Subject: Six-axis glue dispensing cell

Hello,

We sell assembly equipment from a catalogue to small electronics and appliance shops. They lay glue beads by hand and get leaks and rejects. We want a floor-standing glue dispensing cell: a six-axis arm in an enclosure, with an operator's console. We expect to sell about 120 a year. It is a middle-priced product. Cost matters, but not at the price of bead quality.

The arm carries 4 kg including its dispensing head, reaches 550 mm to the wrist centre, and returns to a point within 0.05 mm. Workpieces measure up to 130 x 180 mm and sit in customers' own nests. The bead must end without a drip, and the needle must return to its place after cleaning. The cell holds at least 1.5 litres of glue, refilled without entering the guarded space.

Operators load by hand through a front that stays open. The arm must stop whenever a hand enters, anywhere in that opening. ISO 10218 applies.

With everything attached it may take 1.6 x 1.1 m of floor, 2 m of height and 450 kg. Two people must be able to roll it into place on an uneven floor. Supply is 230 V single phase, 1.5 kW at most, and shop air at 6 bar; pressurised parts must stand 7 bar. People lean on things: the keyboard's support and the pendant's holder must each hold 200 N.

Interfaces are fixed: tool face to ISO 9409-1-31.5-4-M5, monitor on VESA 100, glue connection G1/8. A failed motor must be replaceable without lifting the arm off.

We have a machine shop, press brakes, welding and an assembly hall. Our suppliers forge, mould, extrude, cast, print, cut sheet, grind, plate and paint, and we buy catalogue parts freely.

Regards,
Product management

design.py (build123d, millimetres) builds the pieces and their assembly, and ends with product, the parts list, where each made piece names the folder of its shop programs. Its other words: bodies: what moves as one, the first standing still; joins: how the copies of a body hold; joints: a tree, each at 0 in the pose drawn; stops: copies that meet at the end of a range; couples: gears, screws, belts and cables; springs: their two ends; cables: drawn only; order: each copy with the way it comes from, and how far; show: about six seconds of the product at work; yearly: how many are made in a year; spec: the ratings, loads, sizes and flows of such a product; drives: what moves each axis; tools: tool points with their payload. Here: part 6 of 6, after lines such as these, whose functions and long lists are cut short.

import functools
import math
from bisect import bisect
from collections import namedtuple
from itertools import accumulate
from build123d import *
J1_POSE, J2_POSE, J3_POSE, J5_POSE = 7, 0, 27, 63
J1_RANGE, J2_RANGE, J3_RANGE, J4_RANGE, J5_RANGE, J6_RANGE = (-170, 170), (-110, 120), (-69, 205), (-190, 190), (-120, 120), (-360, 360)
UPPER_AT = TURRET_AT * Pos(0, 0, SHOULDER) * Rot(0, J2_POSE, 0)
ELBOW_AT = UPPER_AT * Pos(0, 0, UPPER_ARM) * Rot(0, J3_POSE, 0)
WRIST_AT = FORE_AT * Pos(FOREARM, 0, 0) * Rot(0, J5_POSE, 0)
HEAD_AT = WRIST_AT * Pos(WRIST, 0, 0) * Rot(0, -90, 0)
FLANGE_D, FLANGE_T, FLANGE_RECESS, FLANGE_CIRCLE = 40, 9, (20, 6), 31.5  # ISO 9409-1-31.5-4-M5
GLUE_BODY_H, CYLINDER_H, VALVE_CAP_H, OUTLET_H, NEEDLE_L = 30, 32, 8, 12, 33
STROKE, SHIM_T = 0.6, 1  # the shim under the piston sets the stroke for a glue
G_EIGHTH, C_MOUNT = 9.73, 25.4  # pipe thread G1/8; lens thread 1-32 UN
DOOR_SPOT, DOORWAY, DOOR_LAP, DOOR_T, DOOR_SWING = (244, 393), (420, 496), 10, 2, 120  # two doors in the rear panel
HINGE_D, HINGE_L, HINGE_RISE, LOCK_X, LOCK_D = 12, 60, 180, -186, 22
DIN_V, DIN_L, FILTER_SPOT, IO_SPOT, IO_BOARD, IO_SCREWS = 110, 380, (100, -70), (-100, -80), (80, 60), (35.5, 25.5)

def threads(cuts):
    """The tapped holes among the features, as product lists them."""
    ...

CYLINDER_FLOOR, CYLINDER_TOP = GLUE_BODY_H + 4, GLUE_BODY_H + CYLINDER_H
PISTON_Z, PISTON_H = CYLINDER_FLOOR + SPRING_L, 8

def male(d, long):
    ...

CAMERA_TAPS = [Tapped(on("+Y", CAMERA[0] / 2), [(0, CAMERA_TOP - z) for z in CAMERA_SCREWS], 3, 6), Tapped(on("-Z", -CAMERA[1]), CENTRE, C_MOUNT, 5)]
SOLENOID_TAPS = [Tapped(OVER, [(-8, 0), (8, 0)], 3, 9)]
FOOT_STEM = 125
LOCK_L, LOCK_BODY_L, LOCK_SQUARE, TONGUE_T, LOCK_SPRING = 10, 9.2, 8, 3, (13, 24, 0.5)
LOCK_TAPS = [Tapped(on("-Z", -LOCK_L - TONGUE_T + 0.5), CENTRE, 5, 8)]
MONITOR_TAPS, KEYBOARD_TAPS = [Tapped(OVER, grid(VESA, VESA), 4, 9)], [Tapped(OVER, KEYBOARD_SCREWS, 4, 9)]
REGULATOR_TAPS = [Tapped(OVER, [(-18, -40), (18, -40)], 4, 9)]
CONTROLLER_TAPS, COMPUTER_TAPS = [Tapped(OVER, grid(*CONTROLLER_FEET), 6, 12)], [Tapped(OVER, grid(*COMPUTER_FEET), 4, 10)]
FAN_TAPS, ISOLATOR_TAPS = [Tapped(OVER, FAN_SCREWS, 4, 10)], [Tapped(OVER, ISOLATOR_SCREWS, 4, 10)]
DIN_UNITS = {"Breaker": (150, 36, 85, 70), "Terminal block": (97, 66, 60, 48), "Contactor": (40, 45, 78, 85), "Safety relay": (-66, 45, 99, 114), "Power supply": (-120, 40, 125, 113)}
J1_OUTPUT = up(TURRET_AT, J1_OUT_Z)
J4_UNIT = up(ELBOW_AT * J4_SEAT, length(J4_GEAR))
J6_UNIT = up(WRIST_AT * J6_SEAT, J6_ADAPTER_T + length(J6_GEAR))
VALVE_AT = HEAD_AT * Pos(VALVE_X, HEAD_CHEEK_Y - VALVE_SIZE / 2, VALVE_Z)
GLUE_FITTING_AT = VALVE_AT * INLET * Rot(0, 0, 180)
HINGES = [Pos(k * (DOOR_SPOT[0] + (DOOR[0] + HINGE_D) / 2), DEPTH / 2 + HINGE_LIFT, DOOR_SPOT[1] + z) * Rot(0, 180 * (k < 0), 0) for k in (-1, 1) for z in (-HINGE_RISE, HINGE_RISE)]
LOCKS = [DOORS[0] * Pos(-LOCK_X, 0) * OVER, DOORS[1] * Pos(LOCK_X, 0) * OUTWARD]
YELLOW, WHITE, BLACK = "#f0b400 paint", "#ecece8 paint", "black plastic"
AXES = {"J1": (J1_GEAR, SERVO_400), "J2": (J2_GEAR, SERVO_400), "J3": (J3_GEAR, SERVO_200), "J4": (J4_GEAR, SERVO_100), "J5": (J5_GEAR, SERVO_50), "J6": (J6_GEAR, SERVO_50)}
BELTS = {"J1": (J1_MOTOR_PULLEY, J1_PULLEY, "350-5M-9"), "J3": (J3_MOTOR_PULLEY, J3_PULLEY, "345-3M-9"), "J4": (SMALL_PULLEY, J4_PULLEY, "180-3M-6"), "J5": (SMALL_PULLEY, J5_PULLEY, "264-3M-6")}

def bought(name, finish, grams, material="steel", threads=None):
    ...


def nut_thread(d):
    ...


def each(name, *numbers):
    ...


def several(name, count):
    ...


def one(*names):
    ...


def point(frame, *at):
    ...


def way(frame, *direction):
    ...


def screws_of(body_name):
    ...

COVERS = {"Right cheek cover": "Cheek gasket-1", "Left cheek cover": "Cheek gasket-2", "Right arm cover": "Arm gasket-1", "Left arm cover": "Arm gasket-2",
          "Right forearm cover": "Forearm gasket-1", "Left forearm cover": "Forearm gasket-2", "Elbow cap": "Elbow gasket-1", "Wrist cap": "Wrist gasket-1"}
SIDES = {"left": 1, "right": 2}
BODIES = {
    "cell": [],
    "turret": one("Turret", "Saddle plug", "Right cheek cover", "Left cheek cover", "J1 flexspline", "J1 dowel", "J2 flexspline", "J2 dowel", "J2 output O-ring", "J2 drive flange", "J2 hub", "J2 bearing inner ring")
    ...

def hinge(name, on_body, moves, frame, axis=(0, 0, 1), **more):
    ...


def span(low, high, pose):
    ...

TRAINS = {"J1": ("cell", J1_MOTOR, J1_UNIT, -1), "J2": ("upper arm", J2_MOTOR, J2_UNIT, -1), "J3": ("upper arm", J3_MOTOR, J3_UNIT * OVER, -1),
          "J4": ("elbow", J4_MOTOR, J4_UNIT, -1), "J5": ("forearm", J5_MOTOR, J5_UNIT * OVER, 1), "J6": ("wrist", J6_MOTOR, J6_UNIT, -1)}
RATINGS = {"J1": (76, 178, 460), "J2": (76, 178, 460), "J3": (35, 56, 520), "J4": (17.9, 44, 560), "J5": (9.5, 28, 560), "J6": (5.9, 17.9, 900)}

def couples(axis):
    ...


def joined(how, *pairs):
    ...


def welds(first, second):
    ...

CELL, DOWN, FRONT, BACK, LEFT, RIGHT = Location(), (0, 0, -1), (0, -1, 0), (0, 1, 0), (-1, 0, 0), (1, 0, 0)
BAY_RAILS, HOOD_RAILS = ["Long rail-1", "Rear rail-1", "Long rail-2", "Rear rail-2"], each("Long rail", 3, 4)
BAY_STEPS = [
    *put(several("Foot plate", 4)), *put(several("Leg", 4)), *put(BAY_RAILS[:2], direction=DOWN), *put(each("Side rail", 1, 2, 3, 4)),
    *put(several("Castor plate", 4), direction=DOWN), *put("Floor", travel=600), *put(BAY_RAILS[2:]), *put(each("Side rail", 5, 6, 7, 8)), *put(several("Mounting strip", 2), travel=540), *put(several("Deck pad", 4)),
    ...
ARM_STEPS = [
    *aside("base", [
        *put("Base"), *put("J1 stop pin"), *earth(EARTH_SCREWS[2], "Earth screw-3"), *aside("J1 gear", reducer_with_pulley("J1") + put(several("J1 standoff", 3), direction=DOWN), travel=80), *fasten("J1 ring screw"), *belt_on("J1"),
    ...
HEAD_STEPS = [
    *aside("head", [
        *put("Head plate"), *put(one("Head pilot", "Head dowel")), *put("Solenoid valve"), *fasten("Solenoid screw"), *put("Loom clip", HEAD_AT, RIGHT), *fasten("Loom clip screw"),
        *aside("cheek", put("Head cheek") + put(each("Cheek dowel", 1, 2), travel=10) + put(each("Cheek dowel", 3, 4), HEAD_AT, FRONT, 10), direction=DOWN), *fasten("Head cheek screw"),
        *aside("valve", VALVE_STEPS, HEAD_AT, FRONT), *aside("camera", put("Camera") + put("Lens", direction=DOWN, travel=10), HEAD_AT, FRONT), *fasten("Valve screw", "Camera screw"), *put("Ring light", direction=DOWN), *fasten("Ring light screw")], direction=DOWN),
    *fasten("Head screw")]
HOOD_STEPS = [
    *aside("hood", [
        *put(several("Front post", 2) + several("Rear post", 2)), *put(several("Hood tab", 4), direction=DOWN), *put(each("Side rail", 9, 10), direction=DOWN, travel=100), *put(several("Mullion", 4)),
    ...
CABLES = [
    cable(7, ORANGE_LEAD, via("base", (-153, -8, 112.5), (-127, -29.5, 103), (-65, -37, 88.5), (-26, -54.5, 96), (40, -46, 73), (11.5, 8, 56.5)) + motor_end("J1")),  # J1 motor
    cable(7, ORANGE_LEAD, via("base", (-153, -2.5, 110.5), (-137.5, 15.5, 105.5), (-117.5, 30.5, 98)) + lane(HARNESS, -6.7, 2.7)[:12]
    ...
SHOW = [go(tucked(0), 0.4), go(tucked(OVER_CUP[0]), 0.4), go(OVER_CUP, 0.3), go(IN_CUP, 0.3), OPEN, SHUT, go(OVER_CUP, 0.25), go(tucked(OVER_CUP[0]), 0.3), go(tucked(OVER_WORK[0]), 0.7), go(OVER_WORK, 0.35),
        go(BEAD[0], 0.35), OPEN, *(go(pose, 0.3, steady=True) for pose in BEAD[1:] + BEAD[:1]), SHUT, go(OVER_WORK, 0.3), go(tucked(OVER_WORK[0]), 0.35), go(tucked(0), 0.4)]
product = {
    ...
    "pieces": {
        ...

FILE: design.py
        "Hood washer": bought("hardened thick washer DIN 6340 M8", "blackened steel", 11),
        "Hinge body": bought("weld-on hinge 60 with captive pin", WHITE, 30), "Hinge leaf": bought("weld-on hinge 60 with captive pin", WHITE, 40),
        "Door lock": bought("quarter-turn lock M22 for a square key", "chrome", 25, "zinc", male(LOCK_D, LOCK_BODY_L)),
        "Lock insert": bought("quarter-turn lock M22 for a square key", "chrome", 10, "zinc", threads(LOCK_TAPS)), "Lock wave washer": {"bought": "DIN137 M12"},
        "Lock tongue": bought("cranked tongue 40 for a quarter-turn lock", "zinc steel", 28), "Lock nut": bought("steel lock nut M22 x 1.5", "zinc steel", 9, threads=nut_thread(LOCK_D)),
        "Emergency stop": bought("emergency stop in its box, 24 V 3 A, two channels", "yellow plastic", 130, "PC"),
        "Emergency button": bought("emergency stop in its box, 24 V 3 A, two channels", "#c0281e plastic", 20, "PC"),
        "Ceiling grommet": bought("cable grommet 20", "black rubber", 3, "rubber"),
        "Console grommet": bought("cable grommet 34", "black rubber", 6, "rubber"),
        "Small grommet": bought("cable grommet 14", "black rubber", 2, "rubber"),
        "Deck grommet": bought("split sealing grommet 64 for six leads, IP54", "black rubber", 70, "rubber"),
        "Arm socket": bought("keyed rectangular connector size 10B, 42 poles and earth, 250 V 10 A, with surface housing, seal and hood", "dark grey paint", 420, "aluminium"),
        "Levelling foot": bought("levelling foot M16 x 100, 85 across", "zinc steel", 480, threads=[{"male": True, "d": 16, "pitch": 2, "from": [0, 0, 36], "to": [0, 0, FOOT_STEM]}]),
        "Foot pad": bought("levelling foot M16 x 100, 85 across", "#d9622b plastic", 40, "TPU"),
        "Castor": bought("swivel castor 63, 150 kg", BLACK, 420),
        "Light curtain": bought("safety light curtain 24 V 4 W, type 4, 800 high, resolution 14", "#c07a10 paint", 780, "aluminium"),
        "Light curtain end": bought("safety light curtain 24 V 4 W, type 4, 800 high, resolution 14", BLACK, 20, "PA6"),
        "Beacon": bought("three-tier LED beacon 24 V 3 W", "light grey paint", 180, "aluminium"),
        "Beacon lens": bought("three-tier LED beacon 24 V 3 W", "white plastic", 90, "PC"),
        "Lamp": bought("LED puck lamp 24 V 5 W", "white plastic", 60, "PC"),
        "Monitor": bought("13 inch panel monitor 24 V 15 W, VESA 100", BLACK, 1500, "ABS", threads(MONITOR_TAPS)),
        "Keyboard": bought("USB panel keyboard 5 V", BLACK, 350, "ABS", threads(KEYBOARD_TAPS)),
        "USB socket": bought("USB panel socket", BLACK, 20, "ABS"),
        "Push button": bought("push button 22 mm, 24 V 3 A", BLACK, 40, "PA6", male(22, 14)),
        "Button nut": bought("lock nut M22 x 1.5", BLACK, 4, "PA6", nut_thread(22)),
        "Mains gland": bought("cable gland M20", BLACK, 12, "PA6", male(20, 10)),
        "Gland nut": bought("lock nut M20 x 1.5", BLACK, 3, "PA6", nut_thread(20)),
        "Teach pendant": bought("teach pendant 24 V 10 W with mode key, two-channel stop and enabling switch", BLACK, 1000, "PC-ABS"),
        "Enabling switch": bought("teach pendant 24 V 10 W with mode key, two-channel stop and enabling switch", "#c9a012 plastic", 20, "PC-ABS"),
        "Stop button": bought("teach pendant 24 V 10 W with mode key, two-channel stop and enabling switch", "#c0281e plastic", 15, "PC-ABS"),
        "Filter regulator": bought("air filter regulator G1/4, 10 bar, with gauge, shut-off, inlet nipple and outlet tee", "#4a403a paint", 330, "aluminium", threads(REGULATOR_TAPS)),
        "Robot controller": bought("six-axis robot controller 230 V 1200 W with servo amplifiers, brake outputs, stop board and safety-rated axis and zone limits", "dark grey paint", 38000, threads=threads(CONTROLLER_TAPS)),
        "Computer": bought("fanless industrial computer 24 V 40 W", "black paint", 2800, "aluminium", threads(COMPUTER_TAPS)),
        "DIN rail": bought(f"top-hat rail 35 x 7.5 x {DIN_L}", "zinc steel", 125),
        "Breaker": bought("two-pole circuit breaker (automatic fuse and switch) 230 V 16 A with 30 mA residual current trip", "white plastic", 220, "PA6 V0"),
        "Terminal block": bought("terminal block 230 V 24 A for the rail, with nine earth terminals", "grey plastic", 160, "PA6 V0"),
        "Contactor": bought("contactor 230 V 12 A, coil 24 V, with mirror contact", "dark grey plastic", 340, "PA6 V0"),
        "Safety relay": bought("configurable safety relay 24 V, four two-channel inputs, mode, reset and feedback inputs, three safe outputs", "yellow plastic", 260, "PA6 V0"),
        "Power supply": bought("rail power supply 230 V to 24 V 120 W", "aluminium", 600, "aluminium"),
        "Mains filter": bought("mains filter 250 V 16 A", "zinc steel", 350),
        "Toothed washer": bought("toothed lock washer DIN 6798 A M4", "zinc steel", 0.2),
        "Earth lug": bought("earth ring terminal M4, 2.5 mm2", "tin", 1, "copper"),
        "Mains plug": bought("mains plug CEE 230 V 16 A, 2P + earth", "#2456a8 plastic", 120, "PA6"),
        "Fan": bought("filter fan 120 mm, 24 V 5 W", BLACK, 300, "PBT", threads(FAN_TAPS)),
        "Isolator": bought("lockable main switch 230 V 25 A", "#c0281e plastic", 200, "PA6 V0", threads(ISOLATOR_TAPS)),
        "Reservoir": bought("glue pressure tank 2 l, 7 bar, with precision regulator, gauge and relief valve", "stainless steel", 5200, "stainless steel 304"),
        "Camera": bought("industrial camera 29 x 29, 24 V 3 W, C-mount, with light output", "black paint", 70, "aluminium", threads(CAMERA_TAPS)),
        "Lens": bought("C-mount lens 16 mm", "aluminium", 60, "aluminium", male(C_MOUNT, 4)),
        "Ring light": bought("LED ring light 70, 24 V 4 W", "black paint", 80, "aluminium"),
        "Solenoid valve": bought("3/2 solenoid valve 24 V 2 W", "#1f2a24 plastic", 45, "PBT", threads(SOLENOID_TAPS)),
        "Needle": bought("dispensing needle 1.0 on a Luer adapter M6 with sealing ring", "stainless steel", 8, "stainless steel 304", male(6, 5)),
        "Air fitting": bought("push-in fitting M5 with sealing ring, for 4 mm tube", "nickel", 4, "brass", male(5, 4)),
        "Glue fitting": bought("compression elbow G1/8 with sealing ring, for 6 mm hose", "stainless steel", 22, "stainless steel 316", male(G_EIGHTH, 5)),
    },
    "bodies": {name: members + screws_of(name) for name, members in BODIES.items()},
    "joins": [
        *welds(several("Foot plate", 4), several("Leg", 4)),
        *welds(BAY_RAILS * 2, each("Leg", 1, 2, 1, 2, 3, 4, 3, 4)),
        *welds(several("Mounting strip", 2) * 2, one("Floor") * 2 + each("Side rail", 7, 5)),
        *welds(one("Rear panel") * 3, several("Rear rail", 2) + one("Reservoir shelf")),
        *welds(several("Hinge body", 4) + several("Hinge leaf", 4), one("Rear panel") * 4 + one("Left door") * 2 + one("Right door") * 2),
        *welds(each("Side rail", 1, 1, 2, 2, 5, 5, 6, 6), each("Leg", 1, 2, 3, 4, 1, 2, 3, 4)),
        *welds(each("Side rail", 3, 3, 4, 4, 7, 7, 8, 8), BAY_RAILS[:2] * 2 + BAY_RAILS[2:] * 2),
        *welds(several("Castor plate", 4) + several("Deck pad", 4), each("Side rail", 1, 1, 2, 2, 5, 5, 6, 6)),
        *welds(several("Deck pad", 4), BAY_RAILS[2:] * 2),
        *welds(one("Floor") * 4, each("Side rail", 1, 2, 3, 4)),
        *welds(one("Front panel", "Front panel", "Left panel", "Left panel", "Right panel", "Right panel", "Pendant hook"), each("Long rail", 1, 2) + each("Side rail", 1, 5, 2, 6) + one("Left panel")),
        *(weld for k in (1, 2) for post in ("Front post", "Rear post") for weld in welds(each("Side rail", 8 + k, 10 + k, 12 + k), each(post, k) * 3)),
        *welds(each("Long rail", 3, 3, 4, 4), several("Front post", 2) + several("Rear post", 2)),
        *welds(each("Hood tab", 1, 3, 2, 4), several("Front post", 2) + several("Rear post", 2)),
        *welds(several("Mullion", 4) * 2, each("Side rail", 9, 9, 10, 10, 11, 11, 12, 12)),
        *welds(one("Left hood side", "Left hood side", "Right hood side", "Right hood side") + each("Liner", 1, 1, 2, 2), each("Side rail", 9, 11, 10, 12, 9, 11, 10, 12)),
        *welds(one("Hood back", "Hood back", "Roof", "Roof", "Ceiling", "Ceiling"), several("Rear post", 2) + HOOD_RAILS * 2),
        *welds(several("Console arm", 2) * 2, one("Console foot") * 2 + one("Console back") * 2),
        *welds(one("Monitor plate", "Tray", "Mouse shelf") + several("Tray gusset", 2), one("Console front", "Console front", "Tray", "Tray", "Tray")),
        *joined("glue", one("J2 bearing outer ring", "Upper arm"), one("J3 bearing outer ring", "Elbow"), one("J5 bearing outer ring", "Wrist")),  # retaining compound
        *joined("glue", *([bead, f"{cover}-1"] for cover, bead in COVERS.items()), *zip(several("Door cable clip", 3), one("Left door", "Right door", "Right door"))),
        *joined("glue", *(one(f"{axis} dowel", f"{axis} flexspline") for axis in AXES)),  # retaining compound
        *joined("press", *([pin, "Wrist-1"] for pin in several("Nose dowel", 2))),
        *joined("press", *(one(f"{axis} bearing inner ring", f"{axis} hub") for axis in ("J3", "J5")), ["Base dowel-1", "Riser-1"], ["Base dowel-2", "Riser-1"], one("Head dowel", "Head plate"), one("J1 stop pin", "Base"),
                one("Head pilot", "Head plate"), one("Valve seat", "Glue body"), *([pin, "Head cheek-1"] for pin in several("Cheek dowel", 4)), *([pin, "Deck-1"] for pin in several("Riser dowel", 2)),
                *zip(several("Earth stud", 5), one("Rear panel", "Right panel", "Hood back", "Left door", "Right door")),
                *zip(several("Clinch nut", 9), one("Roof") * 3 + one("Console back") * 4 + one("Right hood side") * 2), *zip(several("Tube cap", 4), each("Console arm", 1, 1, 2, 2))),
        *joined("crimp", *([nut, "Rear post-1"] for nut in several("Rivet nut", 4))),
        *joined("snap", one("Saddle plug", "Turret"), one("Throat plug", "Forearm"), one("Port grommet", "Left panel"), one("Entry grommet", "Left panel"), one("Ceiling grommet", "Ceiling"),
                one("Console grommet", "Console back"), one("Hose grommet", "Hood back"), *zip(several("Small grommet", 3), one("Console front", "Tray", "Right panel")),
                *([grommet, "Deck-1"] for grommet in one("Deck grommet", "Corner grommet") + several("Lead grommet", 2))),
        *joined("snap", *([name, "DIN rail-1"] for name in one(*DIN_UNITS) + ["Contactor-2"])),
        *joined("rests", one("Teach pendant", "Pendant hook")),
    ],
    "joints": [
        hinge("J1", "cell", "turret", J1_OUTPUT, range=span(*J1_RANGE, J1_POSE)),
        hinge("J2", "turret", "upper arm", UPPER_AT, (0, 1, 0), range=span(*J2_RANGE, J2_POSE)),
        hinge("J3", "upper arm", "elbow", ELBOW_AT, (0, -1, 0), range=span(*J3_RANGE, -J3_POSE)),
        hinge("J4", "elbow", "forearm", J4_UNIT, range=list(J4_RANGE)),
        hinge("J5", "forearm", "wrist", WRIST_AT, (0, 1, 0), range=span(*J5_RANGE, J5_POSE)),
        hinge("J6", "wrist", "head", J6_UNIT, range=list(J6_RANGE)),
        *(hinge(f"{axis} rotor", carrier, f"{axis} rotor", motor_at) for axis, (carrier, motor_at, _, _) in TRAINS.items()),
        *(hinge(f"{axis} input", TRAINS[axis][0], f"{axis} input", TRAINS[axis][2]) for axis in BELTS),
        *(hinge(f"{side} lock", f"{side} door", f"{side} lock", LOCKS[k - 1], range=[0, 90], holds_by=each("Lock wave washer", k) + each("Lock tongue", k)) for side, k in SIDES.items()),
        *(hinge(f"{side} door", "cell", f"{side} door", HINGES[2 * k - 1], DOWN, range=[0, DOOR_SWING], after={f"{side} lock": 90}, holds_by=[f"Lock tongue-{k}", "Rear panel-1"]) for side, k in SIDES.items()),
        {"name": "valve", "type": "slide", "on": "head", "moves": "stem", "at": point(VALVE_AT, 0, 0, 20), "axis": way(VALVE_AT, *DOWN), "range": [0, STROKE]},
    ],
    "couples": [couple for axis in AXES for couple in couples(axis)],
    "stops": [{"joint": "valve", "at": 0, "between": one("Valve stem", "Valve seat")}, {"joint": "valve", "at": STROKE, "between": one("Piston", "Stroke shim")}],
    "springs": [{"copy": "Valve spring-1", "from": ["head", point(VALVE_AT, 0, 0, CYLINDER_FLOOR)], "to": ["stem", point(VALVE_AT, 0, 0, PISTON_Z)]}],
    "drives": [{"joint": axis, "by": one(f"{axis} stator", f"{axis} rotor"), "rated": rated, "peak": peak, "speed": speed, "brake": True} for axis, (rated, peak, speed) in RATINGS.items()],
    "tools": [{"on": "Tool flange-1", "at": point(HEAD_AT, 0, 0, 0), "payload_kg": 4}],
    "cables": CABLES,
    "order": BAY_STEPS + ARM_STEPS + HEAD_STEPS + HOOD_STEPS,
    "show": SHOW,
    "spec": {
        "grams": 370000,  # an estimate: frame 100, deck 80, panels 90, arm 25, controls 55, glue gear and console 20 kg
        "size": [None, None, 1800], "volts": 230, "watts": 1500,
        "mates": [["Tool flange-1", f"PCD {FLANGE_CIRCLE}"], ["Console front-1", "VESA 100"], ["Glue body-1", "G1/8"]],
        "loads": [{"in": "Glue body-1", "bar": 7}, {"in": "Air cylinder-1", "bar": 7}, {"on": "Tray-1", "newtons": 200}, {"on": "Pendant hook-1", "newtons": 200}],
        "flows": [{"of": "glue", "bar": 6, "in": point(GLUE_FITTING_AT, 0, 16, 11), "out": point(VALVE_AT, 0, 0, 2 - OUTLET_H - NEEDLE_L), "open": {"valve": STROKE}, "shut": {"valve": 0}, "bore": 0.9}]},
}
